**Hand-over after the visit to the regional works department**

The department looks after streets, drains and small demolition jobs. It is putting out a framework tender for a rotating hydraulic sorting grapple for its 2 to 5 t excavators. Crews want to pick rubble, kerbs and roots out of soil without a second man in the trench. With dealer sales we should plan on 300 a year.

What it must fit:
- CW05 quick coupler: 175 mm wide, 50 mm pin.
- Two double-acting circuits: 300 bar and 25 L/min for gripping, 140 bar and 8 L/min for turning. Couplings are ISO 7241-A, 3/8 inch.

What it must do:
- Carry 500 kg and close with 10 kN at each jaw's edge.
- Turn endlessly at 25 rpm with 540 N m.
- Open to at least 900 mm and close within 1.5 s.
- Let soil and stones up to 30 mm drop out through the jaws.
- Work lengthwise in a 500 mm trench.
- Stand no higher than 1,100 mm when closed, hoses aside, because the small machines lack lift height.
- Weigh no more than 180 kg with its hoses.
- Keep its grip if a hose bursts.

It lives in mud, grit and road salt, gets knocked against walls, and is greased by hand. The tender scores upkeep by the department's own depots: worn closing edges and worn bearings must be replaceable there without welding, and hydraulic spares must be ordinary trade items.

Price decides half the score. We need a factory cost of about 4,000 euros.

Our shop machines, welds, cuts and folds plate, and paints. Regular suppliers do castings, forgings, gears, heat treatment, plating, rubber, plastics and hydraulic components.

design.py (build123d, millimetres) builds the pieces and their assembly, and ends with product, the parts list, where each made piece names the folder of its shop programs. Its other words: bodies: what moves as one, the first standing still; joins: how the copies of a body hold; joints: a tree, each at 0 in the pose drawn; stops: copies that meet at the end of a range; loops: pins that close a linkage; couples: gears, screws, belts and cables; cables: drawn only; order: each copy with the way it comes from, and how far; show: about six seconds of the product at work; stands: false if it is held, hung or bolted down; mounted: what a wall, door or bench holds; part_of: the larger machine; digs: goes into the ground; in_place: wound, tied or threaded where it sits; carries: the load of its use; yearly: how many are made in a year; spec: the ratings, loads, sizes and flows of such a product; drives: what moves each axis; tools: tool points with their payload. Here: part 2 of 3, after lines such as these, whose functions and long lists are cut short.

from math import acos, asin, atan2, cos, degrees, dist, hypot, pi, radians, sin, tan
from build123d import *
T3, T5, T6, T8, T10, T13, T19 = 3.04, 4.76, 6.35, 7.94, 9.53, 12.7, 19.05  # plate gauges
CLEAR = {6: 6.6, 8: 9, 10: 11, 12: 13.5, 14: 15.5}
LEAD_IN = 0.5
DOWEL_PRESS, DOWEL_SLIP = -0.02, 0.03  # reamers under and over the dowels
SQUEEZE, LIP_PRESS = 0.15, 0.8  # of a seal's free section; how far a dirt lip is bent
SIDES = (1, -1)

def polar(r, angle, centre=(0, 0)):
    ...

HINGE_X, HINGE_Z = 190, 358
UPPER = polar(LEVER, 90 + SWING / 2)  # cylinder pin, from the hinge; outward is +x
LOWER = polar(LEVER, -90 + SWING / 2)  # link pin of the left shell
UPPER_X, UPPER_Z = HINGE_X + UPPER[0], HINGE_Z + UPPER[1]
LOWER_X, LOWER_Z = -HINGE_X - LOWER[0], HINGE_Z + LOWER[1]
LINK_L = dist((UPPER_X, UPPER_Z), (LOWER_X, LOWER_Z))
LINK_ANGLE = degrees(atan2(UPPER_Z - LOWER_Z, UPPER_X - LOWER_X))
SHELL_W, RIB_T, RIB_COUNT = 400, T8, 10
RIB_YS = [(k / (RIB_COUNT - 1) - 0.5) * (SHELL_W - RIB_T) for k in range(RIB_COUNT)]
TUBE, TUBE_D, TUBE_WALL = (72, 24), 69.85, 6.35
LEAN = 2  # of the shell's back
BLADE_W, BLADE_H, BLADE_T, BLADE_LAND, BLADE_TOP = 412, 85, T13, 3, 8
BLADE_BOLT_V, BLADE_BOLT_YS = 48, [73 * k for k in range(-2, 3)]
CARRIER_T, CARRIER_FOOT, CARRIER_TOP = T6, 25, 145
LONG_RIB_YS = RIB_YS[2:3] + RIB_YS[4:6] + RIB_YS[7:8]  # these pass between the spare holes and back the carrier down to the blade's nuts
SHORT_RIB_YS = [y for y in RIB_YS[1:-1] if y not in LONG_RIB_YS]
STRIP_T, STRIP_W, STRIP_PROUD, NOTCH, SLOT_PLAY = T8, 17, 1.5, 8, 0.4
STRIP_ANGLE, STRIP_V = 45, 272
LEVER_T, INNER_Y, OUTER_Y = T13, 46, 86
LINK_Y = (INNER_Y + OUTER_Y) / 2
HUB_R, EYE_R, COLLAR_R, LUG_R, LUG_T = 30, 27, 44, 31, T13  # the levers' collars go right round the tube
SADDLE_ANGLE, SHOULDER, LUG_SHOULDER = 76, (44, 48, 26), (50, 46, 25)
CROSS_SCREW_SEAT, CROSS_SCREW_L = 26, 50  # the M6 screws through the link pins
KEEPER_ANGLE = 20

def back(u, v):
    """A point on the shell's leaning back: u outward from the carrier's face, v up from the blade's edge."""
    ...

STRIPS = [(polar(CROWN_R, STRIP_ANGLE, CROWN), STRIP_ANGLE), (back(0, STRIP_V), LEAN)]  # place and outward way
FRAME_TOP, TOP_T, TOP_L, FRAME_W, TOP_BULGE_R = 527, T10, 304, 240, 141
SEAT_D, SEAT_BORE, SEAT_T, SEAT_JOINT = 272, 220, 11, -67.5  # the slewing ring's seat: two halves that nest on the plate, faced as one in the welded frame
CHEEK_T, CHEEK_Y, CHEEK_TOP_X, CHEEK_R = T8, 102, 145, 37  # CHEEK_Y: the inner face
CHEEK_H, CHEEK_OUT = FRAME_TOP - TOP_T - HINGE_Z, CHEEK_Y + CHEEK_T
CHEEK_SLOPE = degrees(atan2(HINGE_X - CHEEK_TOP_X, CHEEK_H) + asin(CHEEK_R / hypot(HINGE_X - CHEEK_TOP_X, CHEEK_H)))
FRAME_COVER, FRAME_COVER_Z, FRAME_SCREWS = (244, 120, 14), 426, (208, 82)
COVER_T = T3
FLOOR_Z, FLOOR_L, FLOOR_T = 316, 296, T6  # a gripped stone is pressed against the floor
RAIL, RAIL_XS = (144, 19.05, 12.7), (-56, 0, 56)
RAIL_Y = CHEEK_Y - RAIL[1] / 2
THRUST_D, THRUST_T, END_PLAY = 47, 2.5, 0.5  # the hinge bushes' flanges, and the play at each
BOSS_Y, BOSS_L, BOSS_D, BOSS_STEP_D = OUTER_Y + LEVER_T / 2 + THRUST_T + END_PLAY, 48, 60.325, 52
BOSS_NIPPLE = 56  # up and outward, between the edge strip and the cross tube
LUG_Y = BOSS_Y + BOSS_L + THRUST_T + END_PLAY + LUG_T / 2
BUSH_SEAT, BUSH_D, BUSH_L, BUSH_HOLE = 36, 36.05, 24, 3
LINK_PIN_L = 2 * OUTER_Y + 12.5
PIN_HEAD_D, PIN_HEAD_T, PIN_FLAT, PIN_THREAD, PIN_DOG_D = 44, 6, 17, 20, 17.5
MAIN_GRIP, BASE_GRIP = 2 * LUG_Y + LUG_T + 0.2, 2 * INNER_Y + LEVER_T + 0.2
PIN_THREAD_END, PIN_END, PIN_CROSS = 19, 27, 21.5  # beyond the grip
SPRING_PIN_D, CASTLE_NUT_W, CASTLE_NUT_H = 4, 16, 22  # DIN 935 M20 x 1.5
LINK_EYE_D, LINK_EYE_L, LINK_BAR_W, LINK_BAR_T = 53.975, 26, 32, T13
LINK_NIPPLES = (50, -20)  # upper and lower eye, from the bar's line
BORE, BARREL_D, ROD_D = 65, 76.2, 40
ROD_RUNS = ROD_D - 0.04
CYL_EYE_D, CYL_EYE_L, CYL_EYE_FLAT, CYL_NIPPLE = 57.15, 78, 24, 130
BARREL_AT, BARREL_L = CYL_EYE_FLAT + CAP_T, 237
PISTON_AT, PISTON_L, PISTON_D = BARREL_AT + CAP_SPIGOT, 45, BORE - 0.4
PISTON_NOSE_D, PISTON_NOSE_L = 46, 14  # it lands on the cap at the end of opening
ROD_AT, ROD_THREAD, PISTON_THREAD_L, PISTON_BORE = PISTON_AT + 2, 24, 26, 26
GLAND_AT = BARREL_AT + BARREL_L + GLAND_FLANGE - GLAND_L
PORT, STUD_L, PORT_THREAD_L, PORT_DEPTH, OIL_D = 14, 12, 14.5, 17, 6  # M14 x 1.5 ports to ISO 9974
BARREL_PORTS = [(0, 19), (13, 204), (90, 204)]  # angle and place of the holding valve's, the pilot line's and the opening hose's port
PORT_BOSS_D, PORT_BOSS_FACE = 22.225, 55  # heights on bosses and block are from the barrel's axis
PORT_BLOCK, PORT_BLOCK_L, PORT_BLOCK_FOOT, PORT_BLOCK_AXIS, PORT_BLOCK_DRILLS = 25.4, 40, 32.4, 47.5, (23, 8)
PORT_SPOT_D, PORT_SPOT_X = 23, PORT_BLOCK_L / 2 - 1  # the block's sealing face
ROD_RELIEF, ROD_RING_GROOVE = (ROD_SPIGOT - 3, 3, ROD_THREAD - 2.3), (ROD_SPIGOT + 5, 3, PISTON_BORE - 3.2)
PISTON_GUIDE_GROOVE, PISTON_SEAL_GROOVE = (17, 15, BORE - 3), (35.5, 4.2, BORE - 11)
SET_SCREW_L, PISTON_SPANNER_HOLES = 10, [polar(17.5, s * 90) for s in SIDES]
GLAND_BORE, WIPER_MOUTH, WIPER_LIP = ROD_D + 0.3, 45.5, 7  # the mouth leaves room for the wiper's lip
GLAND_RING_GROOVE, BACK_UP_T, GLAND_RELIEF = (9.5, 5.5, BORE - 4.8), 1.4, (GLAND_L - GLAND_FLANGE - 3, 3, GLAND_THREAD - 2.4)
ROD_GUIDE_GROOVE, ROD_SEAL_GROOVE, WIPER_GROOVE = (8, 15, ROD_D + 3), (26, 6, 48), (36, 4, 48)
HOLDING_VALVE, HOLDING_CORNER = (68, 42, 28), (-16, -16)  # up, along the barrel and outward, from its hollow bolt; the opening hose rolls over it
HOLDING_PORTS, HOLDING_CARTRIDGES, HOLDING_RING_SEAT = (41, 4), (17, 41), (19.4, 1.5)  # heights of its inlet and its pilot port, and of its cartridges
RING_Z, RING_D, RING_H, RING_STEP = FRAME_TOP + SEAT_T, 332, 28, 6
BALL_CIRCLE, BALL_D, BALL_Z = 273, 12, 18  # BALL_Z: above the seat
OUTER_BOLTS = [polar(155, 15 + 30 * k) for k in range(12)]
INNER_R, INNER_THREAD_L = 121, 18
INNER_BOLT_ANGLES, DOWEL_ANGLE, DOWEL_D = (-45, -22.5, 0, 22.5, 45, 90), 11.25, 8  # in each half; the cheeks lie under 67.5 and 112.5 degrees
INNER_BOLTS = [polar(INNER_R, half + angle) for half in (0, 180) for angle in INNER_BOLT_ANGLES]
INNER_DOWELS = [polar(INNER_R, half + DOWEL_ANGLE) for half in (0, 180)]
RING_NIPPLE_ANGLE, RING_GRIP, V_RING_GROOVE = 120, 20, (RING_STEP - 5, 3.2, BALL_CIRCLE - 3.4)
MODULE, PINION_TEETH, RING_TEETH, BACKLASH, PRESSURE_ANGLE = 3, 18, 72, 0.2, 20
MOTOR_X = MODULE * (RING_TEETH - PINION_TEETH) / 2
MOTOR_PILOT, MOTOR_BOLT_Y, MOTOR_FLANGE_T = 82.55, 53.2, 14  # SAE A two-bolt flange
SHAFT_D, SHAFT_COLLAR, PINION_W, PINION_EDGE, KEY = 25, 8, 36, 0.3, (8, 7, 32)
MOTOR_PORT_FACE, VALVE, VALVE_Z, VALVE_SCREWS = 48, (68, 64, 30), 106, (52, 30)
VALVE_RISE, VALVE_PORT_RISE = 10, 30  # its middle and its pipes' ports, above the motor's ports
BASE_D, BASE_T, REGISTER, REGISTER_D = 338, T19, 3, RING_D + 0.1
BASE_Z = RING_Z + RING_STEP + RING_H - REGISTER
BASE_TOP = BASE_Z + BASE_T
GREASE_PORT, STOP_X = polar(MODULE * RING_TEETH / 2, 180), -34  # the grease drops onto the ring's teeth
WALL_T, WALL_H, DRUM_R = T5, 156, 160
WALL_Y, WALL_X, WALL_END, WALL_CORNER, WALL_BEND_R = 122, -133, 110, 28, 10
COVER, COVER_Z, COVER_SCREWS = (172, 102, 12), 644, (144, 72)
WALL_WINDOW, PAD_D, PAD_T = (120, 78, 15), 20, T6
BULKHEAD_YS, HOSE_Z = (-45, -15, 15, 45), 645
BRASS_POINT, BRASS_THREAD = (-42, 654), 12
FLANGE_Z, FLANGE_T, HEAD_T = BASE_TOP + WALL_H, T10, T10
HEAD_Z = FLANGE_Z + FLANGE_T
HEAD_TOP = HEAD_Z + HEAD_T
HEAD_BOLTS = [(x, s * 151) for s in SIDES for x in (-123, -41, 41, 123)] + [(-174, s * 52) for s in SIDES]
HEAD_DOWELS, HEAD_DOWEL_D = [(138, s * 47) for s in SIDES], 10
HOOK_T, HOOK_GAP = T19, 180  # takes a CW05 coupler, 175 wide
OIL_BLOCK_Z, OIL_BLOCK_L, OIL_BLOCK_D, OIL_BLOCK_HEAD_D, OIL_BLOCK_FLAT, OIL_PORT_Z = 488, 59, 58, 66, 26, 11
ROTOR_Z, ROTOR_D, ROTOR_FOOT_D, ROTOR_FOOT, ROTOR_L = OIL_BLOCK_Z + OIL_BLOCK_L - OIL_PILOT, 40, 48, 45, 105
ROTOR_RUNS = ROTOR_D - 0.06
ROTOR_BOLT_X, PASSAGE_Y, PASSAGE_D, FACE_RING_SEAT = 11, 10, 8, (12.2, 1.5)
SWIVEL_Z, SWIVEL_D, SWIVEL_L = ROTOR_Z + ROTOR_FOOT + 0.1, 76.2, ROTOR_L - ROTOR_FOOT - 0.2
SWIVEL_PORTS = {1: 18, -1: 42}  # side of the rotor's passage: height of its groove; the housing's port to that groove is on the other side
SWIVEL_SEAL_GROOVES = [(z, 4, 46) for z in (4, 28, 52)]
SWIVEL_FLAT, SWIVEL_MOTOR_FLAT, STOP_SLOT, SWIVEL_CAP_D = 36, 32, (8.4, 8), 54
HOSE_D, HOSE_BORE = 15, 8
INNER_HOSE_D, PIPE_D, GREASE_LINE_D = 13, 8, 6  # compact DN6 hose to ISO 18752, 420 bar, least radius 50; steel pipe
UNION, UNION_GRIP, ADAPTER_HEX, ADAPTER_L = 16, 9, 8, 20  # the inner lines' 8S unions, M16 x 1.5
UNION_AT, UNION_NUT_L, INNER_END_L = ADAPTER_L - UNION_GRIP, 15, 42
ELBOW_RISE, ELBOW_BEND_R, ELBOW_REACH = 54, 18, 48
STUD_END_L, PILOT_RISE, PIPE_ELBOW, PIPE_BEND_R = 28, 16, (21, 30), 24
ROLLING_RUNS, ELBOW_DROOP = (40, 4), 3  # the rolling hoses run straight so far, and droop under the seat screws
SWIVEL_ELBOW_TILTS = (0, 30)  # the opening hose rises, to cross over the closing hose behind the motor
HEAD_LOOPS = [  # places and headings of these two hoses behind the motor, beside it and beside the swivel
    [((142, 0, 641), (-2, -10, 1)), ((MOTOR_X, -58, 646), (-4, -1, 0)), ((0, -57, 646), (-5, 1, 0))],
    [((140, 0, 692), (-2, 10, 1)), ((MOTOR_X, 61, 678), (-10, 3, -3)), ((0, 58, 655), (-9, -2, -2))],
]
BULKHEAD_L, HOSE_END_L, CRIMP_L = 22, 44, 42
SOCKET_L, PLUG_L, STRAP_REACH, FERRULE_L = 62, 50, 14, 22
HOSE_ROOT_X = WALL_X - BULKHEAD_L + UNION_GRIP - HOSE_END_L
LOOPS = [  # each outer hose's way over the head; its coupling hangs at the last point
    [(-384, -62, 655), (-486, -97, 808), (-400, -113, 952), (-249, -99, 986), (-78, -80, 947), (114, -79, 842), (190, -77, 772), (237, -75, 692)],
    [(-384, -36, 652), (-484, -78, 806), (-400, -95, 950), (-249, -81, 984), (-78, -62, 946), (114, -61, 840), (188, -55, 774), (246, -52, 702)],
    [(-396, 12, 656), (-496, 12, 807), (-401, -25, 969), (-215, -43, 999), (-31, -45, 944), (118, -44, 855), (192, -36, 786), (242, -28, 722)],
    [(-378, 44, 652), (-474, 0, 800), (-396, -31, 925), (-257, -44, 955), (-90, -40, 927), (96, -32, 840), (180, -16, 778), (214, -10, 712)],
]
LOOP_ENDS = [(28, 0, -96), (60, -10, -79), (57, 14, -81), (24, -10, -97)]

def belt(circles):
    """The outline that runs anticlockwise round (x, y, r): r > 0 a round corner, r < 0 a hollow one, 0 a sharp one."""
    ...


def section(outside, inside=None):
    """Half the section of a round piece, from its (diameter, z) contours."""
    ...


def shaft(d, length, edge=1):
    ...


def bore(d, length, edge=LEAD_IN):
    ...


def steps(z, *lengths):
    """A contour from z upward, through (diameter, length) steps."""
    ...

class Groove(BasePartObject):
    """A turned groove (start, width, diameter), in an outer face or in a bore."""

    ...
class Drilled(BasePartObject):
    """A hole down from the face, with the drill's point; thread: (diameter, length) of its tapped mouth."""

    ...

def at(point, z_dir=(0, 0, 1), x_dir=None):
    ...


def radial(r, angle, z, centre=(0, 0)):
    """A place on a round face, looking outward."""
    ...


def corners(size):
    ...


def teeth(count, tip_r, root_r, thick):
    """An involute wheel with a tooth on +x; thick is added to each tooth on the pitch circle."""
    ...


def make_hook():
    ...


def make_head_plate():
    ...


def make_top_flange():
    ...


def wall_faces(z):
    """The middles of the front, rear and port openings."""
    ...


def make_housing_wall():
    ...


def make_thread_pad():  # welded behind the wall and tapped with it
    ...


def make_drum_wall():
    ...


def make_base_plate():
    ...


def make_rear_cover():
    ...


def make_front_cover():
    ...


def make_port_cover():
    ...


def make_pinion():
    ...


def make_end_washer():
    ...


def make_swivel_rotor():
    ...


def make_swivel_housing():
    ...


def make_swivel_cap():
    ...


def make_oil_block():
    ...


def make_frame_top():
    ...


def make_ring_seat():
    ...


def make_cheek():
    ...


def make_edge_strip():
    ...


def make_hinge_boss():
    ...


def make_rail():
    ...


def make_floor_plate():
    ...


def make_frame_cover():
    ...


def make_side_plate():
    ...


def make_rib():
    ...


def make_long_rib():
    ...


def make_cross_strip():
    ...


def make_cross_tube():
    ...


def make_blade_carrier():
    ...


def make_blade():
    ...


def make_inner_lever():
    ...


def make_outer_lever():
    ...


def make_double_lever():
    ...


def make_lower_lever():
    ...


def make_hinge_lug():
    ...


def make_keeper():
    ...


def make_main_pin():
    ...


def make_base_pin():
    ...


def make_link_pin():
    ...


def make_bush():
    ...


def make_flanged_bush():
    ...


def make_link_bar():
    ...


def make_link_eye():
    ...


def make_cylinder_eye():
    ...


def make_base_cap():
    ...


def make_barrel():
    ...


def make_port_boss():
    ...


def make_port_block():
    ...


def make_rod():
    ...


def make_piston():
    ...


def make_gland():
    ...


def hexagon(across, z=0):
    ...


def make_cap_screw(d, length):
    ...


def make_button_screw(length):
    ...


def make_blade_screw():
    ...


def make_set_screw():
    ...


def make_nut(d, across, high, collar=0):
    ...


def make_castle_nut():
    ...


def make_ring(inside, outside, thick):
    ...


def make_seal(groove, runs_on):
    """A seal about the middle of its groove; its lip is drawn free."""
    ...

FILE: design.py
def make_guide_ring(groove, runs_on):
    """A split band about the middle of its groove."""
    _, width, d = groove
    with BuildPart() as ring:
        revolve(section(steps(0.1 - width / 2, (runs_on, width - 0.2)), steps(0.1 - width / 2, (d, width - 0.2))), Axis.Z, 356)
    return ring.part


def make_wiper():
    """Its body fills the groove; its lip, drawn free, stands out of the gland."""
    _, width, d = WIPER_GROOVE
    lip = d + (ROD_RUNS - d) / (1 - SQUEEZE)
    with BuildPart() as wiper:
        revolve(section([(d, 0.1), (d, width - 0.1), (WIPER_MOUTH - 0.5, width - 0.1), (ROD_D + 1, WIPER_LIP)], [(ROD_D + 2, 0.1), (ROD_D + 1, width), (lip, WIPER_LIP - 0.5)]), Axis.Z)
    return wiper.part


def make_o_ring(inside, cord):
    with BuildPart() as ring:
        Torus((inside + cord) / 2, cord / 2)
    return ring.part


def make_dowel(d, length):
    with BuildPart() as dowel:
        revolve(section(shaft(d, length, d / 10)), Axis.Z)
    return dowel.part


def make_key():
    with BuildPart() as key:
        with BuildSketch():
            SlotOverall(KEY[2], KEY[0] - 0.02)
        extrude(amount=KEY[1])
    return key.part


def make_nipple():
    with BuildPart() as nipple:
        revolve(section([(6, -5), (6, 0), (4.5, 3), (4.5, 5.5), (6.5, 7), (6.5, 8), (4, 10)]), Axis.Z)
        extrude(hexagon(7), 3)
    return nipple.part


def make_nipple_cap():
    with BuildPart() as cap:
        revolve(section([(10, 4), (10, 5.5), (9, 5.5), (9, 10.5), (7, 11.5)]), Axis.Z)
        revolve(section(steps(4, (6.2, 6))), Axis.Z, mode=Mode.SUBTRACT)
    return cap.part


def make_outer_race():
    with BuildPart() as race:
        revolve(section(shaft(RING_D, RING_H), bore(BALL_CIRCLE + 1, RING_H)), Axis.Z)
        with Locations((0, 0, BALL_Z - RING_STEP)):
            Torus(BALL_CIRCLE / 2, BALL_D / 2 + 0.05, mode=Mode.SUBTRACT)
        with Locations([at((x, y, 0), (0, 0, -1)) for x, y in OUTER_BOLTS]):
            CounterBoreHole(CLEAR[10] / 2, 8.5, RING_H - RING_GRIP)
        with Locations(RING_NIPPLE):
            Drilled(3, 24, (6, 8))
    return race.part


def make_inner_race():
    pitch_r = MODULE * RING_TEETH / 2
    with BuildPart() as race:
        revolve(section(shaft(BALL_CIRCLE - 1, RING_H, LEAD_IN)), Axis.Z)
        Groove(V_RING_GROOVE)
        with Locations((0, 0, BALL_Z)):
            Torus(BALL_CIRCLE / 2, BALL_D / 2)  # the row of balls
        extrude(teeth(RING_TEETH, pitch_r + 1.25 * MODULE, pitch_r - 0.8 * MODULE, BACKLASH / 2), RING_H, mode=Mode.SUBTRACT)
        with Locations([at((x, y, 0), (0, 0, -1)) for x, y in INNER_BOLTS]):
            Hole(5, INNER_THREAD_L)
        with Locations([at((x, y, 0), (0, 0, -1)) for x, y in INNER_DOWELS]):
            Hole((DOWEL_D + DOWEL_PRESS) / 2, 10)
    return race.part


def make_v_ring():
    d = BALL_CIRCLE - 1
    with BuildPart() as ring:
        revolve(section([(d + 8, 0), (d + 8, 2.2), (d + 3, 2.6), (d + 12, 4.2), (d + 12, 5 + LIP_PRESS)], [(V_RING_GROOVE[2], 0), (V_RING_GROOVE[2], V_RING_GROOVE[1]), (d, V_RING_GROOVE[1]), (d + 10, 5 + LIP_PRESS)]), Axis.Z)
    return ring.part


def make_ring_seal():
    d = BALL_CIRCLE + 1
    with BuildPart() as ring:
        revolve(section([(d - 10, -LIP_PRESS), (d - 4, 2), (d, 2), (d, 5)], [(d - 13, -LIP_PRESS), (d - 6, 5)]), Axis.Z)
    return ring.part


def make_motor():
    face = at((-MOTOR_PORT_FACE, 0, VALVE_Z), (-1, 0, 0), (0, -1, 0))
    with BuildPart() as motor:
        extrude(belt([(0, 0, 46), (0, MOTOR_BOLT_Y, 13), (0, 0, 46), (0, -MOTOR_BOLT_Y, 13)]), MOTOR_FLANGE_T)
        revolve(section([(MOTOR_PILOT - 2, -6), (MOTOR_PILOT - 0.05, -5), (MOTOR_PILOT - 0.05, 1), *steps(1, (74, 40), (86, 20), (84, 2), (86, 16), (84, 2), (86, 51))]), Axis.Z)
        with Locations(face):
            Box(VALVE[0], VALVE_SCREWS[1] + 18, 30, align=(Align.CENTER, Align.CENTER, Align.MAX))
            with Locations(corners(VALVE_SCREWS)):
                Hole(4, 14)
            with Locations([(y, 0) for y in BULKHEAD_YS[1:3]]):
                Hole(OIL_D / 2, 14)
        with BuildSketch(Plane.XY.offset(132)):
            with PolarLocations(33, 7):
                RegularPolygon(6.5, 6, major_radius=False)
        extrude(amount=6)
        with Locations([(0, s * MOTOR_BOLT_Y) for s in SIDES]):
            Hole(CLEAR[12] / 2)
        revolve(section(steps(-6, (30.1, 26), (44.1, 20.2))), Axis.Z, mode=Mode.SUBTRACT)
    return motor.part


def make_motor_shaft():
    end = 0.5 - SHAFT_COLLAR - PINION_W
    with BuildPart() as spindle:
        revolve(section([(SHAFT_D - 1, end), *steps(end + 0.5, (SHAFT_D - 0.02, PINION_W - 1), (30, SHAFT_COLLAR + 20.1), (44, 20))]), Axis.Z)
        with BuildSketch(at((SHAFT_D / 2, 0, -SHAFT_COLLAR - PINION_W / 2), (1, 0, 0), (0, 0, 1))):
            SlotOverall(KEY[2], KEY[0] - 0.02)
        extrude(amount=-4, mode=Mode.SUBTRACT)
        with Locations(at((0, 0, end), (0, 0, -1))):
            Hole(4, 20)
    return spindle.part


def make_relief_valve():
    with BuildPart() as valve:
        with Locations((0, VALVE_RISE, 0)):
            Box(*VALVE, align=(Align.CENTER, Align.CENTER, Align.MIN))
        for s in SIDES:
            with BuildSketch(radial(VALVE[0] / 2, 90 - s * 90, VALVE[2] / 2)):
                RegularPolygon(11, 6, major_radius=False)
            extrude(amount=16)
        with Locations(corners(VALVE_SCREWS)):
            Hole(CLEAR[8] / 2)
        for y in BULKHEAD_YS[1:3]:
            with Locations((y, VALVE_PORT_RISE, VALVE[2])):
                Drilled(OIL_D, VALVE[2] - 8, (PORT, PORT_THREAD_L))
            with Locations(at((y, 0, 0), (0, 0, -1))):
                CounterBoreHole(OIL_D / 2, FACE_RING_SEAT[0] / 2, FACE_RING_SEAT[1], 10)
            with BuildSketch(at((y, 0, 8), (0, 1, 0))):
                Circle(OIL_D / 2 - 0.5)
            extrude(amount=VALVE_PORT_RISE, mode=Mode.SUBTRACT)
    return valve.part


def make_holding_valve():
    (x, y), middle = HOLDING_CORNER, HOLDING_VALVE[2] / 2
    with BuildPart() as valve:
        with Locations((x, y, 0)):
            Box(*HOLDING_VALVE, align=Align.MIN)
        with BuildSketch(*[at((height, y, middle), (0, -1, 0)) for height in HOLDING_CARTRIDGES]):
            RegularPolygon(9.5, 6, major_radius=False)
        extrude(amount=12)
        Hole(PORT / 2 + 0.1)
        with Locations(at((0, 0, 0), (0, 0, -1)), at((0, 0, HOLDING_VALVE[2]))):
            Hole(HOLDING_RING_SEAT[0] / 2, HOLDING_RING_SEAT[1])
        for port, depth in zip(HOLDING_MOUTHS, (y + HOLDING_VALVE[1], PORT_THREAD_L + 1)):
            with Locations(port):
                Drilled(OIL_D, depth, (PORT, PORT_THREAD_L))
        with BuildSketch(at((0, 0, middle), (1, 0, 0))):
            Circle(OIL_D / 2 - 0.5)
        extrude(amount=HOLDING_PORTS[0], mode=Mode.SUBTRACT)
    return valve.part


def make_hollow_bolt():
    grip = HOLDING_VALVE[2]
    with BuildPart() as bolt:
        revolve(section(steps(-grip - STUD_L, (PORT, STUD_L + 8), (11, grip - 16), (PORT, 8), (23, 2))), Axis.Z)
        extrude(hexagon(19, 2), 7)
        with Locations(at((0, 0, -grip - STUD_L), (0, 0, -1))):
            Drilled(OIL_D, STUD_L + grip / 2 + 3)
        with Locations(radial(0, 0, -grip / 2)):
            Hole(2)
    return bolt.part


def make_stud_end():
    with BuildPart() as end:
        revolve(section(steps(-STUD_L, (PORT, STUD_L), (16, STUD_END_L))), Axis.Z)
        extrude(hexagon(19), 8)
        Hole(OIL_D / 2)
    return end.part


def make_pilot_elbow():
    outlet = radial(0, 0, PILOT_RISE)
    with BuildPart() as elbow:
        revolve(section([*steps(-STUD_L, (PORT, STUD_L), (17, PILOT_RISE + 7)), (13, PILOT_RISE + 9)]), Axis.Z)
        extrude(hexagon(19), 6)
        with BuildSketch(outlet):
            Circle(7)
        extrude(amount=STUD_END_L)
        with BuildSketch(Plane(outlet).offset(STUD_END_L)):
            RegularPolygon(9.5, 6, major_radius=False)
        extrude(amount=-UNION_NUT_L)
        revolve(section(steps(-STUD_L, (OIL_D, STUD_L + PILOT_RISE + 4))), Axis.Z, mode=Mode.SUBTRACT)
        with BuildSketch(outlet):
            Circle(OIL_D / 2 - 0.5)
        extrude(amount=STUD_END_L, mode=Mode.SUBTRACT)
    return elbow.part


def make_stud_adapter():
    with BuildPart() as adapter:
        revolve(section(steps(-STUD_L, (PORT, STUD_L), (UNION, ADAPTER_L))), Axis.Z)
        extrude(hexagon(19), ADAPTER_HEX)
        Hole(OIL_D / 2)
    return adapter.part


def make_elbow():
    """A hose end of bent tube, from the port's face; its collar lies on the adapter, under a nut that turns on it."""
    with BuildPart() as elbow:
        with BuildLine(Plane.XZ) as path:
            FilletPolyline((0, ADAPTER_L), (0, ELBOW_RISE), (ELBOW_REACH, ELBOW_RISE), radius=ELBOW_BEND_R)
        with BuildSketch(Plane.XY.offset(ADAPTER_L)):
            Circle(5)
            Circle(OIL_D / 2, mode=Mode.SUBTRACT)
        sweep(path=path.wire())
        revolve(section(steps(ADAPTER_L, (14, 3)), steps(ADAPTER_L, (8, 3))), Axis.Z)
        with BuildSketch(radial(ELBOW_REACH, 0, ELBOW_RISE)):
            Circle(8.5)
            Circle(4, mode=Mode.SUBTRACT)
        extrude(amount=-FERRULE_L)
    return elbow.part


def make_elbow_nut():
    with BuildPart() as nut:
        extrude(hexagon(19), UNION_NUT_L)
        revolve(section(steps(0, (UNION, UNION_GRIP), (14.2, 3), (10.2, UNION_NUT_L - UNION_GRIP - 3))), Axis.Z, mode=Mode.SUBTRACT)
    return nut.part


def make_inner_hose_end():
    with BuildPart() as end:
        revolve(section(steps(0, (18, UNION_NUT_L), (10, INNER_END_L - UNION_NUT_L - FERRULE_L), (17, FERRULE_L))), Axis.Z)
        extrude(hexagon(19), UNION_NUT_L)
        Hole(OIL_D / 2)
        Hole(UNION / 2, UNION_GRIP)
    return end.part


def make_bulkhead():
    """It goes through the cover from inside, so that the cover comes off with the inner lines left tight."""
    with BuildPart() as fitting:
        revolve(section(steps(-ADAPTER_L, (UNION, ADAPTER_L + BULKHEAD_L))), Axis.Z)
        extrude(hexagon(22), -ADAPTER_HEX)
        Hole(OIL_D / 2)
    return fitting.part


def make_bulkhead_elbow():
    depth, rise = PIPE_ELBOW
    outlet = radial(0, 0, -depth)
    with BuildPart() as fitting:
        revolve(section(steps(-depth - 8, (15, depth + 8), (UNION, BULKHEAD_L))), Axis.Z)
        extrude(hexagon(22), -ADAPTER_HEX)
        with BuildSketch(outlet):
            Circle(7)
        extrude(amount=rise)
        with BuildSketch(Plane(outlet).offset(rise)):
            RegularPolygon(9.5, 6, major_radius=False)
        extrude(amount=-UNION_NUT_L)
        revolve(section(steps(-depth - 4, (OIL_D, depth + 4 + BULKHEAD_L))), Axis.Z, mode=Mode.SUBTRACT)
        with BuildSketch(outlet):
            Circle(OIL_D / 2 - 0.5)
        extrude(amount=rise, mode=Mode.SUBTRACT)
    return fitting.part


def make_hose_end():
    with BuildPart() as end:
        revolve(section([*steps(0, (18, 15), (13, 3)), (17, 18), (19, 20), (19, HOSE_END_L - 1), (17, HOSE_END_L)]), Axis.Z)
        extrude(hexagon(19), 14)
        Hole(OIL_D / 2)
        Hole(UNION / 2, UNION_GRIP)
        with Locations((0, 0, HOSE_END_L)):
            Hole(HOSE_D / 2, FERRULE_L)
    return end.part


def make_hose(k):
    """An outer hose as it lies over the head, from inside the ferrule at its port to inside the one at its coupling."""
    root = Vector(HOSE_ROOT_X, BULKHEAD_YS[k], HOSE_Z)
    points = [Vector(point) - root for point in LOOPS[k]]
    start, end = Vector(-1, 0, 0), Vector(LOOP_ENDS[k]).normalized()
    with BuildPart() as hose:
        with BuildLine() as path:
            straight = (-FERRULE_L, -FERRULE_L / 2, 0, FERRULE_L / 2)
            Spline(*[start * s for s in straight], *points[:-1], *[points[-1] - end * s for s in straight[::-1]], tangents=(start, end))
        with BuildSketch(Plane(start * -FERRULE_L, z_dir=start)):
            Circle(HOSE_D / 2)
            Circle(HOSE_BORE / 2, mode=Mode.SUBTRACT)
        sweep(path=path.edge())
    return hose.part


def make_crimp_end():
    with BuildPart() as end:
        revolve(section([(17, 0), (19, 1), (19, 27), (17, 29), *steps(29, (13, 4), (UNION, CRIMP_L - 23))]), Axis.Z)
        extrude(hexagon(19, CRIMP_L), -9)
        Hole(OIL_D / 2)
        Hole(HOSE_D / 2, FERRULE_L)
    return end.part


def make_coupling_socket():
    with BuildPart() as socket:
        revolve(section(steps(0, (21, 18), (26, 10), (32, 5), (30, 2), (32, 16), (30, 2), (32, 5), (26, 4))), Axis.Z)
        extrude(hexagon(24), 15)
        Hole(UNION / 2, 11)
        with Locations((0, 0, SOCKET_L)):
            Hole(8.65, 18)
    return socket.part


def make_coupling_plug():
    with BuildPart() as plug:
        revolve(section(steps(0, (21, 24), (17.3, 8), (15, 4), (17.3, 14))), Axis.Z)
        extrude(hexagon(24), 15)
        Hole(UNION / 2, 11)
    return plug.part


def make_dust_cap(on_socket):
    """A cap over a plug, or a bung in a socket, with the strap and neck ring that keep it on its coupling."""
    drop = (SOCKET_L if on_socket else PLUG_L) - 16.5
    with BuildPart() as cap:
        revolve(section(steps(-16, (17.8, 16), (30, 5), (24, 3)) if on_socket else steps(-25, (25, 27), (28, 3))), Axis.Z)
        revolve(section(steps(-drop - 1.25, (28, 2.5)), steps(-drop - 1.25, (20.4, 2.5))), Axis.Z)
        with BuildSketch(Plane.XZ):
            with Locations((12, (3.5 - drop) / 2)):
                SlotCenterToCenter(2 * STRAP_REACH, drop + 5.5)
                SlotCenterToCenter(2 * STRAP_REACH, drop + 1.5, mode=Mode.SUBTRACT)
            split(bisect_by=Plane.YZ.offset(12))
        extrude(amount=2.5, both=True)
        if not on_socket:
            revolve(section(steps(-25, (16.8, 25))), Axis.Z, mode=Mode.SUBTRACT)
    return cap.part


def make_grease_point():
    with BuildPart() as point:
        revolve(section([*steps(-24, (9, 11), (BRASS_THREAD, 13), (22, 2), (7, 9), (4.5, 2)), (6.5, 14.5), (6.5, 15.5), (4, 17.5)]), Axis.Z)
        extrude(hexagon(17, 2), 6)
    return point.part


def make_line_fitting():
    with BuildPart() as fitting:
        revolve(section(steps(-7, (8, 7), (10, 16))), Axis.Z)
        extrude(hexagon(11), 6)
        Hole(2)
    return fitting.part


# ================================================================ places
UP, DOWN, FRONT, REAR, WEST, EAST = (0, 0, 1), (0, 0, -1), (0, -1, 0), (0, 1, 0), (-1, 0, 0), (1, 0, 0)
FLIP = Rot(180, 0, 0)
SHELLS = [Pos(HINGE_X, 0, HINGE_Z), Pos(-HINGE_X, 0, HINGE_Z) * Rot(0, 0, 180)]
RIGHT, LEFT = SHELLS
CYLINDER = at((-UPPER_X, 0, UPPER_Z), (1, 0, 0), (0, 1, 0))
MOTOR = Pos(MOTOR_X, 0, BASE_TOP)
PINION_Z = BASE_TOP - SHAFT_COLLAR - PINION_W
VALVE_FACE = at((MOTOR_X - MOTOR_PORT_FACE, 0, BASE_TOP + VALVE_Z), (-1, 0, 0), (0, -1, 0))
COVERS = wall_faces(COVER_Z)
FRAME_COVERS = [at((0, -s * CHEEK_OUT, FRAME_COVER_Z), (0, -s, 0), (s, 0, 0)) for s in SIDES]
COVER_SCREW_PLACES = [face * Pos(x, y, COVER_T) for faces, screws in ((COVERS, COVER_SCREWS), (FRAME_COVERS, FRAME_SCREWS)) for face in faces for x, y in corners(screws)]
PADS = [face * Pos(x, y, -WALL_T - PAD_T) for face in COVERS for x, y in corners(COVER_SCREWS)]
BULKHEADS = [at((WALL_X, y, HOSE_Z), (-1, 0, 0), UP) for y in BULKHEAD_YS]
RING_NIPPLE = radial(RING_D / 2, RING_NIPPLE_ANGLE, BALL_Z - RING_STEP)
BRASS = at((BRASS_POINT[0], -WALL_Y - COVER_T, BRASS_POINT[1]), (0, -1, 0))
BOSSES = [at((a * HINGE_X, s * BOSS_Y, HINGE_Z), (0, s, 0), (a * cos(radians(BOSS_NIPPLE)), 0, sin(radians(BOSS_NIPPLE)))) for a in SIDES for s in SIDES]
BOSS_ENDS = [boss * end * Pos(0, 0, -THRUST_T) for boss in BOSSES for end in (Pos(), Pos(0, 0, BOSS_L) * FLIP)]
LINKS = [Pos((UPPER_X + LOWER_X) / 2, s * LINK_Y, (UPPER_Z + LOWER_Z) / 2) * Rot(90, 0, 0) * Rot(0, 0, LINK_ANGLE) for s in SIDES]
LINK_EYES = [link * Rot(0, 0, turn) * Pos(LINK_L / 2, 0, -LINK_EYE_L / 2) * Rot(0, 0, nipple) for link in LINKS for turn, nipple in zip((0, 180), LINK_NIPPLES)]
CYL_EYES = [at((-s * UPPER_X, s * CYL_EYE_L / 2, UPPER_Z), (0, -s, 0), (s, 0, 0)) for s in SIDES]
*PORT_BOSSES, ROD_PORT = [CYLINDER * at((0, 0, BARREL_AT + z), (*polar(1, angle), 0), (*polar(1, angle + 90), 0)) for angle, z in BARREL_PORTS]
HOLDING, PILOT = [boss * Pos(0, 0, PORT_BOSS_FACE) for boss in PORT_BOSSES]
PILOT_ELBOW = PILOT * Rot(0, 0, -90)
HOLDING_MOUTHS = [at((height, HOLDING_CORNER[1] + HOLDING_VALVE[1], HOLDING_VALVE[2] / 2), REAR) for height in HOLDING_PORTS]

ADAPTERS = [  # closing and opening at the swivel and at the oil block, then opening and closing at the cylinder; x is the way of the elbow
    *[at((0, -s * SWIVEL_FLAT, SWIVEL_Z + SWIVEL_PORTS[s]), (0, -s, 0), (cos(radians(tilt)), 0, sin(radians(tilt)))) for s, tilt in zip((-1, 1), SWIVEL_ELBOW_TILTS)],
    *[at((0, s * OIL_BLOCK_FLAT, OIL_BLOCK_Z + OIL_PORT_Z), (0, s, 0), (-s * cos(radians(ELBOW_DROOP)), 0, -sin(radians(ELBOW_DROOP)))) for s in (-1, 1)],
    at((ROD_PORT * Pos(PORT_SPOT_X, 0, PORT_BLOCK_AXIS)).position, FRONT, WEST), HOLDING * HOLDING_MOUTHS[0],
]
ELBOWS = ADAPTERS[:5]
INNER_ENDS = [place * Pos(0, 0, UNION_AT) for place in (BULKHEADS[0] * FLIP, BULKHEADS[3] * FLIP, ADAPTERS[5])]
STUD_ENDS = [*[VALVE_FACE * Pos(-y, VALVE_PORT_RISE, VALVE[2]) for y in BULKHEAD_YS[1:3]], HOLDING * HOLDING_MOUTHS[1]]
MAIN_PINS = [at((s * HINGE_X, -LUG_Y - LUG_T / 2, HINGE_Z), REAR, (s * cos(radians(KEEPER_ANGLE)), 0, sin(radians(KEEPER_ANGLE)))) for s in SIDES]
BASE_PIN = at((-UPPER_X, -INNER_Y - LEVER_T / 2, UPPER_Z), REAR, (-cos(radians(KEEPER_ANGLE)), 0, -sin(radians(KEEPER_ANGLE))))
PIN_SHOULDERS = [pin * Pos(0, 0, MAIN_GRIP) for pin in MAIN_PINS] + [BASE_PIN * Pos(0, 0, BASE_GRIP)]
NIPPLES = [*[place * radial(BOSS_D / 2, 0, BOSS_L / 2) for place in BOSSES], *[place * radial(LINK_EYE_D / 2, 0, LINK_EYE_L / 2) for place in LINK_EYES],
           *[place * radial(CYL_EYE_D / 2, CYL_NIPPLE, CYL_EYE_L / 2) for place in CYL_EYES], Pos(0, 0, RING_Z + RING_STEP) * RING_NIPPLE]
BACKS = [shell * Pos(back(0, 0)[0], 0, back(0, 0)[1]) * Rot(0, -LEAN, 0) * at((0, 0, 0), (1, 0, 0), (0, 1, 0)) for shell in SHELLS]
BLADE_BOLTS = [place * Pos(y, BLADE_BOLT_V) for place in BACKS for y in BLADE_BOLT_YS]
CRIMPS = [at(loop[-1], way) for loop, way in zip(LOOPS, LOOP_ENDS)]
HOSE_ROOTS = [Pos(HOSE_ROOT_X, y, HOSE_Z) for y in BULKHEAD_YS]
COUPLINGS = [crimp * Pos(0, 0, CRIMP_L) for crimp in CRIMPS]
STRAP_WAYS = [(0.6, -1, 0), (1, 0, 0.5), (1, 1, 0.5), (-0.4, 1, 0)]


def upright(y, thick):
    """Stands a flat piece up in the XZ plane, centred on y."""
    return Pos(0, y + thick / 2, 0) * Rot(90, 0, 0)


LINK_PINS = [shell * upright(0, LINK_PIN_L) * Pos(*pin) * Rot(0, 0, degrees(atan2(pin[1], pin[0]))) for shell, pin in zip(SHELLS, (UPPER, LOWER))]
CROSS_SCREWS = [pin * radial(CROSS_SCREW_SEAT, 0, LINK_PIN_L / 2 + s * OUTER_Y) for pin in LINK_PINS for s in SIDES]


def capped(k, length):
    way = Vector(LOOP_ENDS[k])
    return at((COUPLINGS[k] * Pos(0, 0, length)).position, way, way.cross(Vector(STRAP_WAYS[k])).cross(way))


if __name__ == "__main__":
    hook, seat, cheek, strip, boss, rail, frame_cover = make_hook(), make_ring_seat(), make_cheek(), make_edge_strip(), make_hinge_boss(), make_rail(), make_frame_cover()
    side_plate, rib, long_rib, cross_strip, tube, carrier, blade = make_side_plate(), make_rib(), make_long_rib(), make_cross_strip(), make_cross_tube(), make_blade_carrier(), make_blade()
    inner_lever, outer_lever, double_lever, lower_lever = make_inner_lever(), make_outer_lever(), make_double_lever(), make_lower_lever()
    lug, keeper, main_pin, link_pin, bush, flanged_bush = make_hinge_lug(), make_keeper(), make_main_pin(), make_link_pin(), make_bush(), make_flanged_bush()
    link_bar, link_eye, cylinder_eye, port_boss, pad = make_link_bar(), make_link_eye(), make_cylinder_eye(), make_port_boss(), make_thread_pad()
    head_bolt, head_washer, head_nut, head_dowel = make_cap_screw(14, 45), make_ring(15, 28, 2.5), make_nut(14, 21, 12.8, 4.2), make_dowel(HEAD_DOWEL_D, 18)
    cover_screw, cover_washer, floor_screw = make_cap_screw(8, 16), make_ring(8.4, 24, 2), make_button_screw(16)
    ring_screw, seat_screw, dowel = make_cap_screw(10, 30), make_cap_screw(10, 35), make_dowel(DOWEL_D, 18)
    motor_screw, valve_screw, swivel_screw, cross_screw = make_cap_screw(12, 30), make_cap_screw(8, 40), make_cap_screw(8, 130), make_cap_screw(6, CROSS_SCREW_L)
    blade_screw, blade_washer, blade_nut = make_blade_screw(), make_ring(13, 37, 3), make_nut(12, 18, 10.8, 4.1)
    pin_washer, castle_nut, spring_pin, nipple, nipple_cap = make_ring(21, 37, 3), make_castle_nut(), make_ring(2.4, SPRING_PIN_D, 28), make_nipple(), make_nipple_cap()
    face_ring, valve_ring, swivel_seal = make_o_ring(8, 2), make_o_ring(15, 2), make_seal(SWIVEL_SEAL_GROOVES[0], ROTOR_RUNS)
    adapter, elbow, elbow_nut, inner_end, stud_end = make_stud_adapter(), make_elbow(), make_elbow_nut(), make_inner_hose_end(), make_stud_end()
    bulkhead, bulkhead_elbow, bulkhead_nut, hose_end, crimp_end = make_bulkhead(), make_bulkhead_elbow(), make_nut(UNION, 22, 6), make_hose_end(), make_crimp_end()
    socket, plug, bung, dust_cap = make_coupling_socket(), make_coupling_plug(), make_dust_cap(True), make_dust_cap(False)
    in_groove = lambda groove: Pos(0, 0, groove[0] + groove[1] / 2)
    rod_at, piston_at, gland_at = (CYLINDER * Pos(0, 0, z) for z in (ROD_AT, PISTON_AT, GLAND_AT))
    assembly = Compound(children=[
        Pos(0, 0, BASE_Z) * make_base_plate(),  # Base plate-1
        Pos(0, 0, BASE_TOP) * make_housing_wall(),  # Housing wall-1
        *[place * pad for place in PADS],  # Thread pad
        Pos(0, 0, BASE_TOP) * make_drum_wall(),  # Drum wall-1
        Pos(0, 0, FLANGE_Z) * make_top_flange(),  # Top flange-1
        Pos(0, 0, HEAD_Z) * make_head_plate(),  # Head plate-1
        *[Pos(0, 0, HEAD_TOP) * upright(s * (HOOK_GAP + HOOK_T) / 2, HOOK_T) * hook for s in SIDES],  # Hook
        *[Pos(x, y, HEAD_TOP - 18) * head_dowel for x, y in HEAD_DOWELS],  # Head dowel
        *[Pos(x, y, HEAD_TOP) * head_washer for x, y in HEAD_BOLTS],  # Head washer
        *[Pos(x, y, HEAD_TOP + 2.5) * head_bolt for x, y in HEAD_BOLTS],  # Head bolt
        *[Pos(x, y, FLANGE_Z) * FLIP * head_nut for x, y in HEAD_BOLTS],  # Head nut
        COVERS[0] * make_front_cover(),  # Front cover-1
        COVERS[1] * make_rear_cover(),  # Rear cover-1
        COVERS[2] * make_port_cover(),  # Port cover-1
        *[place * frame_cover for place in FRAME_COVERS],  # Frame cover
        *[place * cover_washer for place in COVER_SCREW_PLACES],  # Cover washer
        *[place * Pos(0, 0, 2) * cover_screw for place in COVER_SCREW_PLACES],  # Cover screw
        BRASS * make_grease_point(),  # Grease point-1
        BRASS * Pos(0, 0, -COVER_T) * FLIP * make_nut(BRASS_THREAD, 18, 6),  # Grease point nut-1
        Pos(*GREASE_PORT, BASE_TOP) * make_line_fitting(),  # Grease line fitting-1
        *[BULKHEADS[k] * bulkhead for k in (0, 3)],  # Bulkhead fitting
        *[BULKHEADS[k] * bulkhead_elbow for k in (1, 2)],  # Bulkhead elbow
        *[place * Pos(0, 0, COVER_T) * bulkhead_nut for place in BULKHEADS],  # Bulkhead nut
        *[place * Pos(0, 0, BULKHEAD_L - UNION_GRIP) * hose_end for place in BULKHEADS],  # Hose end
        HOSE_ROOTS[0] * make_hose(0),  # Closing hose-1
        HOSE_ROOTS[1] * make_hose(1),  # Right turn hose-1
        HOSE_ROOTS[2] * make_hose(2),  # Left turn hose-1
        HOSE_ROOTS[3] * make_hose(3),  # Opening hose-1
        *[place * crimp_end for place in CRIMPS],  # Crimp end
        *[COUPLINGS[k] * socket for k in (0, 3)],  # Coupling socket
        *[COUPLINGS[k] * plug for k in (1, 2)],  # Coupling plug
        capped(0, SOCKET_L) * bung,  # Red bung-1
        capped(1, PLUG_L) * dust_cap,  # Red cap-1
        capped(2, PLUG_L) * dust_cap,  # Blue cap-1
        capped(3, SOCKET_L) * bung,  # Blue bung-1
        Pos(0, 0, RING_Z + RING_STEP) * make_outer_race(),  # Outer race-1
        Pos(0, 0, RING_Z) * make_inner_race(),  # Inner race-1
        Pos(0, 0, RING_Z + RING_H) * make_ring_seal(),  # Ring seal-1
        Pos(0, 0, RING_Z + V_RING_GROOVE[0]) * make_v_ring(),  # V-ring-1
        *[Pos(x, y, BASE_Z + REGISTER - RING_GRIP) * FLIP * ring_screw for x, y in OUTER_BOLTS],  # Ring screw
        *[Pos(x, y, FRAME_TOP - TOP_T) * FLIP * seat_screw for x, y in INNER_BOLTS],  # Seat screw
        *[Pos(x, y, RING_Z - 8) * dowel for x, y in INNER_DOWELS],  # Dowel
        Pos(STOP_X, 0, BASE_TOP - 9) * dowel,  # Dowel-3
        MOTOR * make_motor(),  # Motor-1
        MOTOR * make_motor_shaft(),  # Motor shaft-1
        at((MOTOR_X + SHAFT_D / 2 - 4, 0, PINION_Z + PINION_W / 2), (1, 0, 0), UP) * make_key(),  # Key-1
        Pos(MOTOR_X, 0, PINION_Z) * make_pinion(),  # Pinion-1
        Pos(MOTOR_X, 0, PINION_Z - T3) * make_end_washer(),  # End washer-1
        Pos(MOTOR_X, 0, PINION_Z - T3) * FLIP * make_button_screw(20),  # Pinion screw-1
        *[MOTOR * Pos(0, s * MOTOR_BOLT_Y, MOTOR_FLANGE_T) * motor_screw for s in SIDES],  # Motor screw
        VALVE_FACE * make_relief_valve(),  # Relief valve-1
        *[VALVE_FACE * Pos(x, y, VALVE[2]) * valve_screw for x, y in corners(VALVE_SCREWS)],  # Valve screw
        *[VALVE_FACE * Pos(y, 0, FACE_RING_SEAT[1] / 2) * face_ring for y in BULKHEAD_YS[1:3]],  # Face O-ring
        *[Pos(0, s * PASSAGE_Y, ROTOR_Z + FACE_RING_SEAT[1] / 2) * face_ring for s in SIDES],  # Face O-ring
        *[place * stud_end for place in STUD_ENDS],  # Stud end
        Pos(0, 0, ROTOR_Z) * make_swivel_rotor(),  # Swivel rotor-1
        Pos(0, 0, SWIVEL_Z) * make_swivel_housing(),  # Swivel housing-1
        *[Pos(0, 0, SWIVEL_Z) * in_groove(groove) * swivel_seal for groove in SWIVEL_SEAL_GROOVES],  # Swivel seal
        Pos(0, 0, ROTOR_Z + ROTOR_L) * make_swivel_cap(),  # Swivel cap-1
        *[Pos(s * ROTOR_BOLT_X, 0, ROTOR_Z + ROTOR_L + T6) * swivel_screw for s in SIDES],  # Swivel screw
        *[place * adapter for place in ADAPTERS],  # Stud adapter
        *[place * elbow for place in ELBOWS],  # Elbow
        *[place * Pos(0, 0, UNION_AT) * elbow_nut for place in ELBOWS],  # Elbow nut
        *[place * inner_end for place in INNER_ENDS],  # Inner hose end
        Pos(0, 0, FRAME_TOP - TOP_T) * make_frame_top(),  # Frame top-1
        *[Pos(0, 0, FRAME_TOP) * Rot(0, 0, SEAT_JOINT + half) * seat for half in (0, 180)],  # Ring seat
        Pos(0, 0, OIL_BLOCK_Z) * make_oil_block(),  # Oil block-1
        *[Pos(0, 0, HINGE_Z) * upright(s * (CHEEK_Y + CHEEK_T / 2), CHEEK_T) * cheek for s in SIDES],  # Cheek
        *[Pos(a * CHEEK_TOP_X, s * (CHEEK_Y + CHEEK_T / 2), FRAME_TOP - TOP_T) * Rot(0, 0, 90 - a * 90) * Rot(0, 90 - CHEEK_SLOPE, 0) * strip for a in SIDES for s in SIDES],  # Edge strip
        *[place * boss for place in BOSSES],  # Hinge boss
        *[Pos(0, s * RAIL_Y, FLOOR_Z) * rail for s in SIDES],  # Rail
        Pos(0, 0, FLOOR_Z - FLOOR_T) * make_floor_plate(),  # Floor plate-1
        *[Pos(x, s * RAIL_Y, FLOOR_Z - FLOOR_T) * FLIP * floor_screw for s in SIDES for x in RAIL_XS],  # Floor screw
        *[shell * upright(0, 0) * Pos(*TUBE) * tube for shell in SHELLS],  # Cross tube
        *[shell * upright(y, RIB_T) * side_plate for shell in SHELLS for y in (RIB_YS[0], RIB_YS[-1])],  # Side plate
        *[shell * upright(y, RIB_T) * rib for shell in SHELLS for y in SHORT_RIB_YS],  # Rib
        *[shell * upright(y, RIB_T) * long_rib for shell in SHELLS for y in LONG_RIB_YS],  # Long rib
        *[shell * Pos(x, 0, z) * Rot(0, -angle, 0) * Pos(STRIP_PROUD, 0, -STRIP_T / 2) * cross_strip for shell in SHELLS for (x, z), angle in STRIPS],  # Cross strip
        *[place * Pos(0, 0, -CARRIER_T) * carrier for place in BACKS],  # Blade carrier
        *[place * blade for place in BACKS],  # Blade
        *[place * Pos(0, 0, BLADE_T - 0.16) * blade_screw for place in BLADE_BOLTS],  # Blade screw
        *[place * Pos(0, 0, -CARRIER_T) * FLIP * blade_washer for place in BLADE_BOLTS],  # Blade washer
        *[place * Pos(0, 0, -CARRIER_T - 3) * FLIP * blade_nut for place in BLADE_BOLTS],  # Blade nut
        *[RIGHT * upright(s * INNER_Y, LEVER_T) * inner_lever for s in SIDES],  # Inner lever
        *[RIGHT * upright(s * OUTER_Y, LEVER_T) * outer_lever for s in SIDES],  # Outer lever
        *[LEFT * upright(s * INNER_Y, LEVER_T) * double_lever for s in SIDES],  # Double lever
        *[LEFT * upright(s * OUTER_Y, LEVER_T) * lower_lever for s in SIDES],  # Lower lever
        *[shell * upright(s * LUG_Y, LUG_T) * lug for shell in SHELLS for s in SIDES],  # Hinge lug
        *[pin * Pos(PIN_FLAT + 0.3, 0, 0) * Rot(0, 0, 90) * FLIP * keeper for pin in (*MAIN_PINS, BASE_PIN)],  # Keeper
        *[pin * main_pin for pin in MAIN_PINS],  # Main pin
        BASE_PIN * make_base_pin(),  # Base pin-1
        *[place * pin_washer for place in PIN_SHOULDERS],  # Pin washer
        *[place * Pos(0, 0, 3) * castle_nut for place in PIN_SHOULDERS],  # Castle nut
        *[place * radial(-14, 0, PIN_CROSS) * spring_pin for place in PIN_SHOULDERS],  # Spring pin
        *[place * link_pin for place in LINK_PINS],  # Link pin
        *[place * cross_screw for place in CROSS_SCREWS],  # Cross screw
        *[link * Pos(0, 0, -LINK_BAR_T / 2) * link_bar for link in LINKS],  # Link bar
        *[place * link_eye for place in LINK_EYES],  # Link eye
        *[place * cylinder_eye for place in CYL_EYES],  # Cylinder eye
        *[place * flanged_bush for place in BOSS_ENDS],  # Flanged bush
        *[place * Pos(0, 0, (LINK_EYE_L - BUSH_L) / 2) * bush for place in LINK_EYES],  # Bush
        *[place * Pos(0, 0, z) * bush for place in CYL_EYES for z in (0, CYL_EYE_L - BUSH_L)],  # Bush
        *[place * nipple for place in NIPPLES],  # Grease nipple
        *[place * nipple_cap for place in NIPPLES],  # Nipple cap
        CYLINDER * Pos(0, 0, CYL_EYE_FLAT) * make_base_cap(),  # Base cap-1
        CYLINDER * Pos(0, 0, BARREL_AT) * make_barrel(),  # Barrel-1
        *[place * port_boss for place in PORT_BOSSES],  # Port boss
        ROD_PORT * make_port_block(),  # Port block-1
        HOLDING * make_holding_valve(),  # Holding valve-1
        *[HOLDING * Pos(0, 0, z) * valve_ring for z in (HOLDING_RING_SEAT[1] / 2, HOLDING_VALVE[2] - HOLDING_RING_SEAT[1] / 2)],  # Valve O-ring
        HOLDING * Pos(0, 0, HOLDING_VALVE[2]) * make_hollow_bolt(),  # Hollow bolt-1
        PILOT_ELBOW * make_pilot_elbow(),  # Pilot elbow-1
        gland_at * make_gland(),  # Gland-1
        gland_at * in_groove(GLAND_RING_GROOVE) * Pos(0, 0, -BACK_UP_T / 2) * make_o_ring(60, 3),  # Gland O-ring-1
        gland_at * Pos(0, 0, sum(GLAND_RING_GROOVE[:2]) - BACK_UP_T) * make_ring(GLAND_RING_GROOVE[2], BORE, BACK_UP_T),  # Back-up ring-1
        gland_at * in_groove(ROD_GUIDE_GROOVE) * make_guide_ring(ROD_GUIDE_GROOVE, ROD_D + 0.02),  # Rod guide ring-1
        gland_at * in_groove(ROD_SEAL_GROOVE) * make_seal(ROD_SEAL_GROOVE, ROD_RUNS),  # Rod seal-1
        gland_at * Pos(0, 0, WIPER_GROOVE[0]) * make_wiper(),  # Wiper-1
        rod_at * make_rod(),  # Rod-1
        rod_at * in_groove(ROD_RING_GROOVE) * make_o_ring(22.5, 2),  # Rod O-ring-1
        piston_at * make_piston(),  # Piston-1
        piston_at * in_groove(PISTON_SEAL_GROOVE) * make_seal(PISTON_SEAL_GROOVE, BORE),  # Piston seal-1
        piston_at * in_groove(PISTON_GUIDE_GROOVE) * make_guide_ring(PISTON_GUIDE_GROOVE, BORE - 0.06),  # Piston guide ring-1
        piston_at * radial(ROD_THREAD / 2 + SET_SCREW_L, 0, PISTON_NOSE_L / 2) * make_set_screw(),  # Set screw-1
    ])


# ================================================================ product
def copies(name, first, last=None):
    """Name-1 to Name-first, or Name-first to Name-last."""
    return [f"{name}-{k}" for k in (range(first, last + 1) if last else range(1, first + 1))]


def thread(male, d, pitch, start, end):
    return {"male": male, "d": d, "pitch": pitch, "from": list(start), "to": list(end)}


def on_axis(male, d, pitch, z0, z1):
    return thread(male, d, pitch, (0, 0, z0), (0, 0, z1))


def tapped(place, d, pitch, length):
    return thread(False, d, pitch, place.position, (place * Pos(0, 0, -length)).position)


def made(name, material="structural steel S355", finish="black paint", **more):
    return {name: {"folder": name.lower().replace(" ", "_"), "material": material, "finish": finish, **more}}


def unit(name, grams, *threads, finish="zinc steel", material="steel"):
    return {"bought": name, "finish": finish, "material": material, "grams": grams, **({"threads": list(threads)} if threads else {})}


def seal(name, grams, material="rubber NBR", finish="black rubber"):
    return unit(name, grams, finish=finish, material=material)


def guide_strip(diameters, grams):
    """Cut to length with a gap, and sprung into its groove."""
    return unit(f"split guide ring {diameters} x 14.8, phenolic fabric", grams, finish="brown plastic", material="phenolic laminate") | {"flexible": True}


def put(what, way=None, travel=40):
    step = {"put": [what] if isinstance(what, str) else list(what)}
    return step | {"from": [round(v, 4) for v in Vector(way).normalized()], "travel": travel} if way else step


def way_of(place, local=UP):
    return tuple((place * Pos(*local)).position - place.position)


def each(names, places, travel=30, local=UP):
    """Puts each copy on along its own axis."""
    return [put(name, way_of(place, local), travel) for name, place in zip(names, places)]


def group(name, *steps):
    return {"group": name, "steps": list(steps)}


def mouth(body, place, reach, local=UP, inward=False):
    """Where a hose leaves (or enters) a fitting."""
    way = Vector(way_of(place, local))
    return [body, list(place.position + way * reach), list(-way if inward else way)]


def elbow_mouth(body, k, inward=False):
    return mouth(body, ELBOWS[k] * Pos(0, 0, ELBOW_RISE), ELBOW_REACH, (1, 0, 0), inward)


def in_port(k):
    """A point in a port, just beyond its adapter's stud."""
    return list((ADAPTERS[k] * Pos(0, 0, -STUD_L - 1)).position)


def hose(d, *through, finish="black rubber"):
    return {"d": d, "finish": finish, "through": [[body, list(point), list(Vector(way).normalized())] for body, point, way in through]}


def u_bend(body, a, b, way):
    """Start, crown and end of a half circle from a to b that bulges along way."""
    across = (b - a) / 2
    return [(body, a, way), (body, a + across + way * across.length, across), (body, b, -way)]


def head_hose(k):
    """From the swivel round the motor, and back on the other side to its bulkhead."""
    return hose(INNER_HOSE_D, elbow_mouth("head", k), *[("head", *place) for place in HEAD_LOOPS[k]], mouth("head", INNER_ENDS[k], INNER_END_L, inward=True))


def rolling_hose(k, end):
    start = elbow_mouth("frame", k + 2)
    turn = Vector(start[1]) + Vector(start[2]) * ROLLING_RUNS[k]
    return hose(INNER_HOSE_D, start, ("frame", turn, start[2]), *u_bend("frame", turn, Vector(turn.X, *end[1][1:]), -Vector(end[2]))[1:], end)


def motor_pipe(k):
    """Up from its bulkhead elbow, and with one bend to the relief valve."""
    start, end = mouth("head", BULKHEADS[k + 1] * Pos(0, 0, -PIPE_ELBOW[0]), PIPE_ELBOW[1], EAST), mouth("head", STUD_ENDS[k], STUD_END_L, inward=True)
    x, y, z = *start[1][:2], end[1][2]
    return hose(PIPE_D, start, ("head", (x, y, z - PIPE_BEND_R), UP), ("head", (x + PIPE_BEND_R, y, z), EAST), end, finish="zinc steel")


WEAR, PIN_STEEL, IRON = "wear steel 450 HB", "alloy steel 42CrMo4", "ductile iron"  # the 42CrMo4 bar comes quenched and tempered
HOSES = ["Closing hose", "Right turn hose", "Left turn hose", "Opening hose"]
RING = "four-point ball slewing ring 332 x 34 with inner gear, module 3, 72 teeth, drilled to order"
ORBITAL = "orbital hydraulic motor 80 cm3, 140 bar, 143 N m, SAE A flange, 25 mm shaft"
LEVERS = [copies("Inner lever", 2) + copies("Outer lever", 2), copies("Double lever", 2) + copies("Lower lever", 2)]
SWIVEL_ELBOW = "hose end DN6, 90 degree, with union nut M16 x 1.5"
BUSHES = {name: copies("Flanged bush", 2 * k + 1, 2 * k + 2) for k, name in enumerate(copies("Hinge boss", 4))}
BUSHES |= {name: [f"Bush-{k + 1}"] for k, name in enumerate(copies("Link eye", 4))}
BUSHES |= {name: copies("Bush", 5 + 2 * k, 6 + 2 * k) for k, name in enumerate(copies("Cylinder eye", 2))}


def nth(k, name, count):
    """The k-th set of count copies."""
    return copies(name, k * count + 1, (k + 1) * count)


def ribs(k):
    return nth(k, "Rib", len(SHORT_RIB_YS)) + nth(k, "Long rib", len(LONG_RIB_YS))


def nipples(first, last):
    return copies("Grease nipple", first, last) + copies("Nipple cap", first, last)


def elbows(first, last):
    return copies("Elbow", first, last) + copies("Elbow nut", first, last)


def shell_copies(k):
    counts = {"Cross tube": 1, "Side plate": 2, "Cross strip": 2, "Blade carrier": 1, "Blade": 1, "Blade screw": 5, "Blade washer": 5, "Blade nut": 5,
              "Hinge lug": 2, "Keeper": 1, "Main pin": 1, "Pin washer": 1, "Castle nut": 1, "Spring pin": 1, "Link pin": 1, "Cross screw": 2}
    return LEVERS[k] + ribs(k) + [copy for name, count in counts.items() for copy in nth(k, name, count)]


def shell_welds(k):
    plates, lugs = nth(k, "Side plate", 2) + ribs(k), nth(k, "Hinge lug", 2)
    across = [f"Cross tube-{k + 1}", f"Blade carrier-{k + 1}", *nth(k, "Cross strip", 2)]
    return [(a, b) for a in plates for b in across] + [(a, across[0]) for a in LEVERS[k] + lugs] + [(f"Keeper-{k + 1}", lugs[1 - k])]


def shell_steps(k):
    """The levers slide on from the tube's ends; a jig holds them and the lugs on mandrels while they are welded."""
    out = lambda angle: way_of(SHELLS[k], (cos(radians(angle)), 0, sin(radians(angle))))
    sides, strips, ends = nth(k, "Side plate", 2), nth(k, "Cross strip", 2), [way_of(SHELLS[k], way) for way in (REAR, FRONT)]
    slide_on = lambda levers: [put(name, end, 170) for name, end in zip(levers, ends)]
    return group(
        ("right", "left")[k] + " shell", put(f"Cross tube-{k + 1}"), *slide_on(LEVERS[k][:2]), *[put("Keeper-3", FRONT)] * k, *slide_on(LEVERS[k][2:]),
        put(nth(k, "Hinge lug", 2), out(SADDLE_ANGLE + 90), 60), put(f"Keeper-{k + 1}", FRONT), put(ribs(k), out(0), 80), put(sides[0], ends[1]), put(sides[1], ends[0]),
        put(f"Blade carrier-{k + 1}", out(LEAN)), put(strips[0], out(STRIP_ANGLE)), put(strips[1], out(LEAN)))


def nipple_steps(first, last):
    places = NIPPLES[first - 1:last]
    return each(copies("Grease nipple", first, last), places, 20) + each(copies("Nipple cap", first, last), places, 10)


def elbow_step(k, *further):
    """The elbow is pushed onto its adapter and only its nut turns; further: the moves that bring it there."""
    return {"put": elbows(k + 1, k + 1), "path": [list(Vector(way_of(ADAPTERS[k])) * (UNION_GRIP + 1)), *further]}


def blade_steps(k):
    return [put(f"Blade-{k + 1}", way_of(BACKS[k])), put(nth(k, "Blade screw", 5), way_of(BACKS[k]), 50),
            put(nth(k, "Blade washer", 5), way_of(BACKS[k], DOWN), 60), put(nth(k, "Blade nut", 5), way_of(BACKS[k], DOWN), 60)]


def link_copies(k):
    return [f"Link bar-{k + 1}", *nth(k, "Link eye", 2), *nth(k, "Bush", 2), *nipples(5 + 2 * k, 6 + 2 * k)]

def link_steps(k):
    bar, upper, lower, *_ = link_copies(k)
    return group(("rear", "front")[k] + " link", put(bar), put(upper, way_of(LINKS[k], EAST)), put(lower, way_of(LINKS[k], WEST)), put(nth(k, "Bush", 2), FRONT),
                 *nipple_steps(5 + 2 * k, 6 + 2 * k))


def eye_steps(k):
    bushes = BUSHES[f"Cylinder eye-{k + 1}"]
    return [put(bushes[0], way_of(CYL_EYES[k], DOWN)), put(bushes[1], way_of(CYL_EYES[k])), *nipple_steps(9 + k, 9 + k)]


def cover_steps(name, k, place, travel=40):
    return [put(name, way_of(place), travel), put(nth(k, "Cover washer", 4), way_of(place), 10), put(nth(k, "Cover screw", 4), way_of(place), 25)]
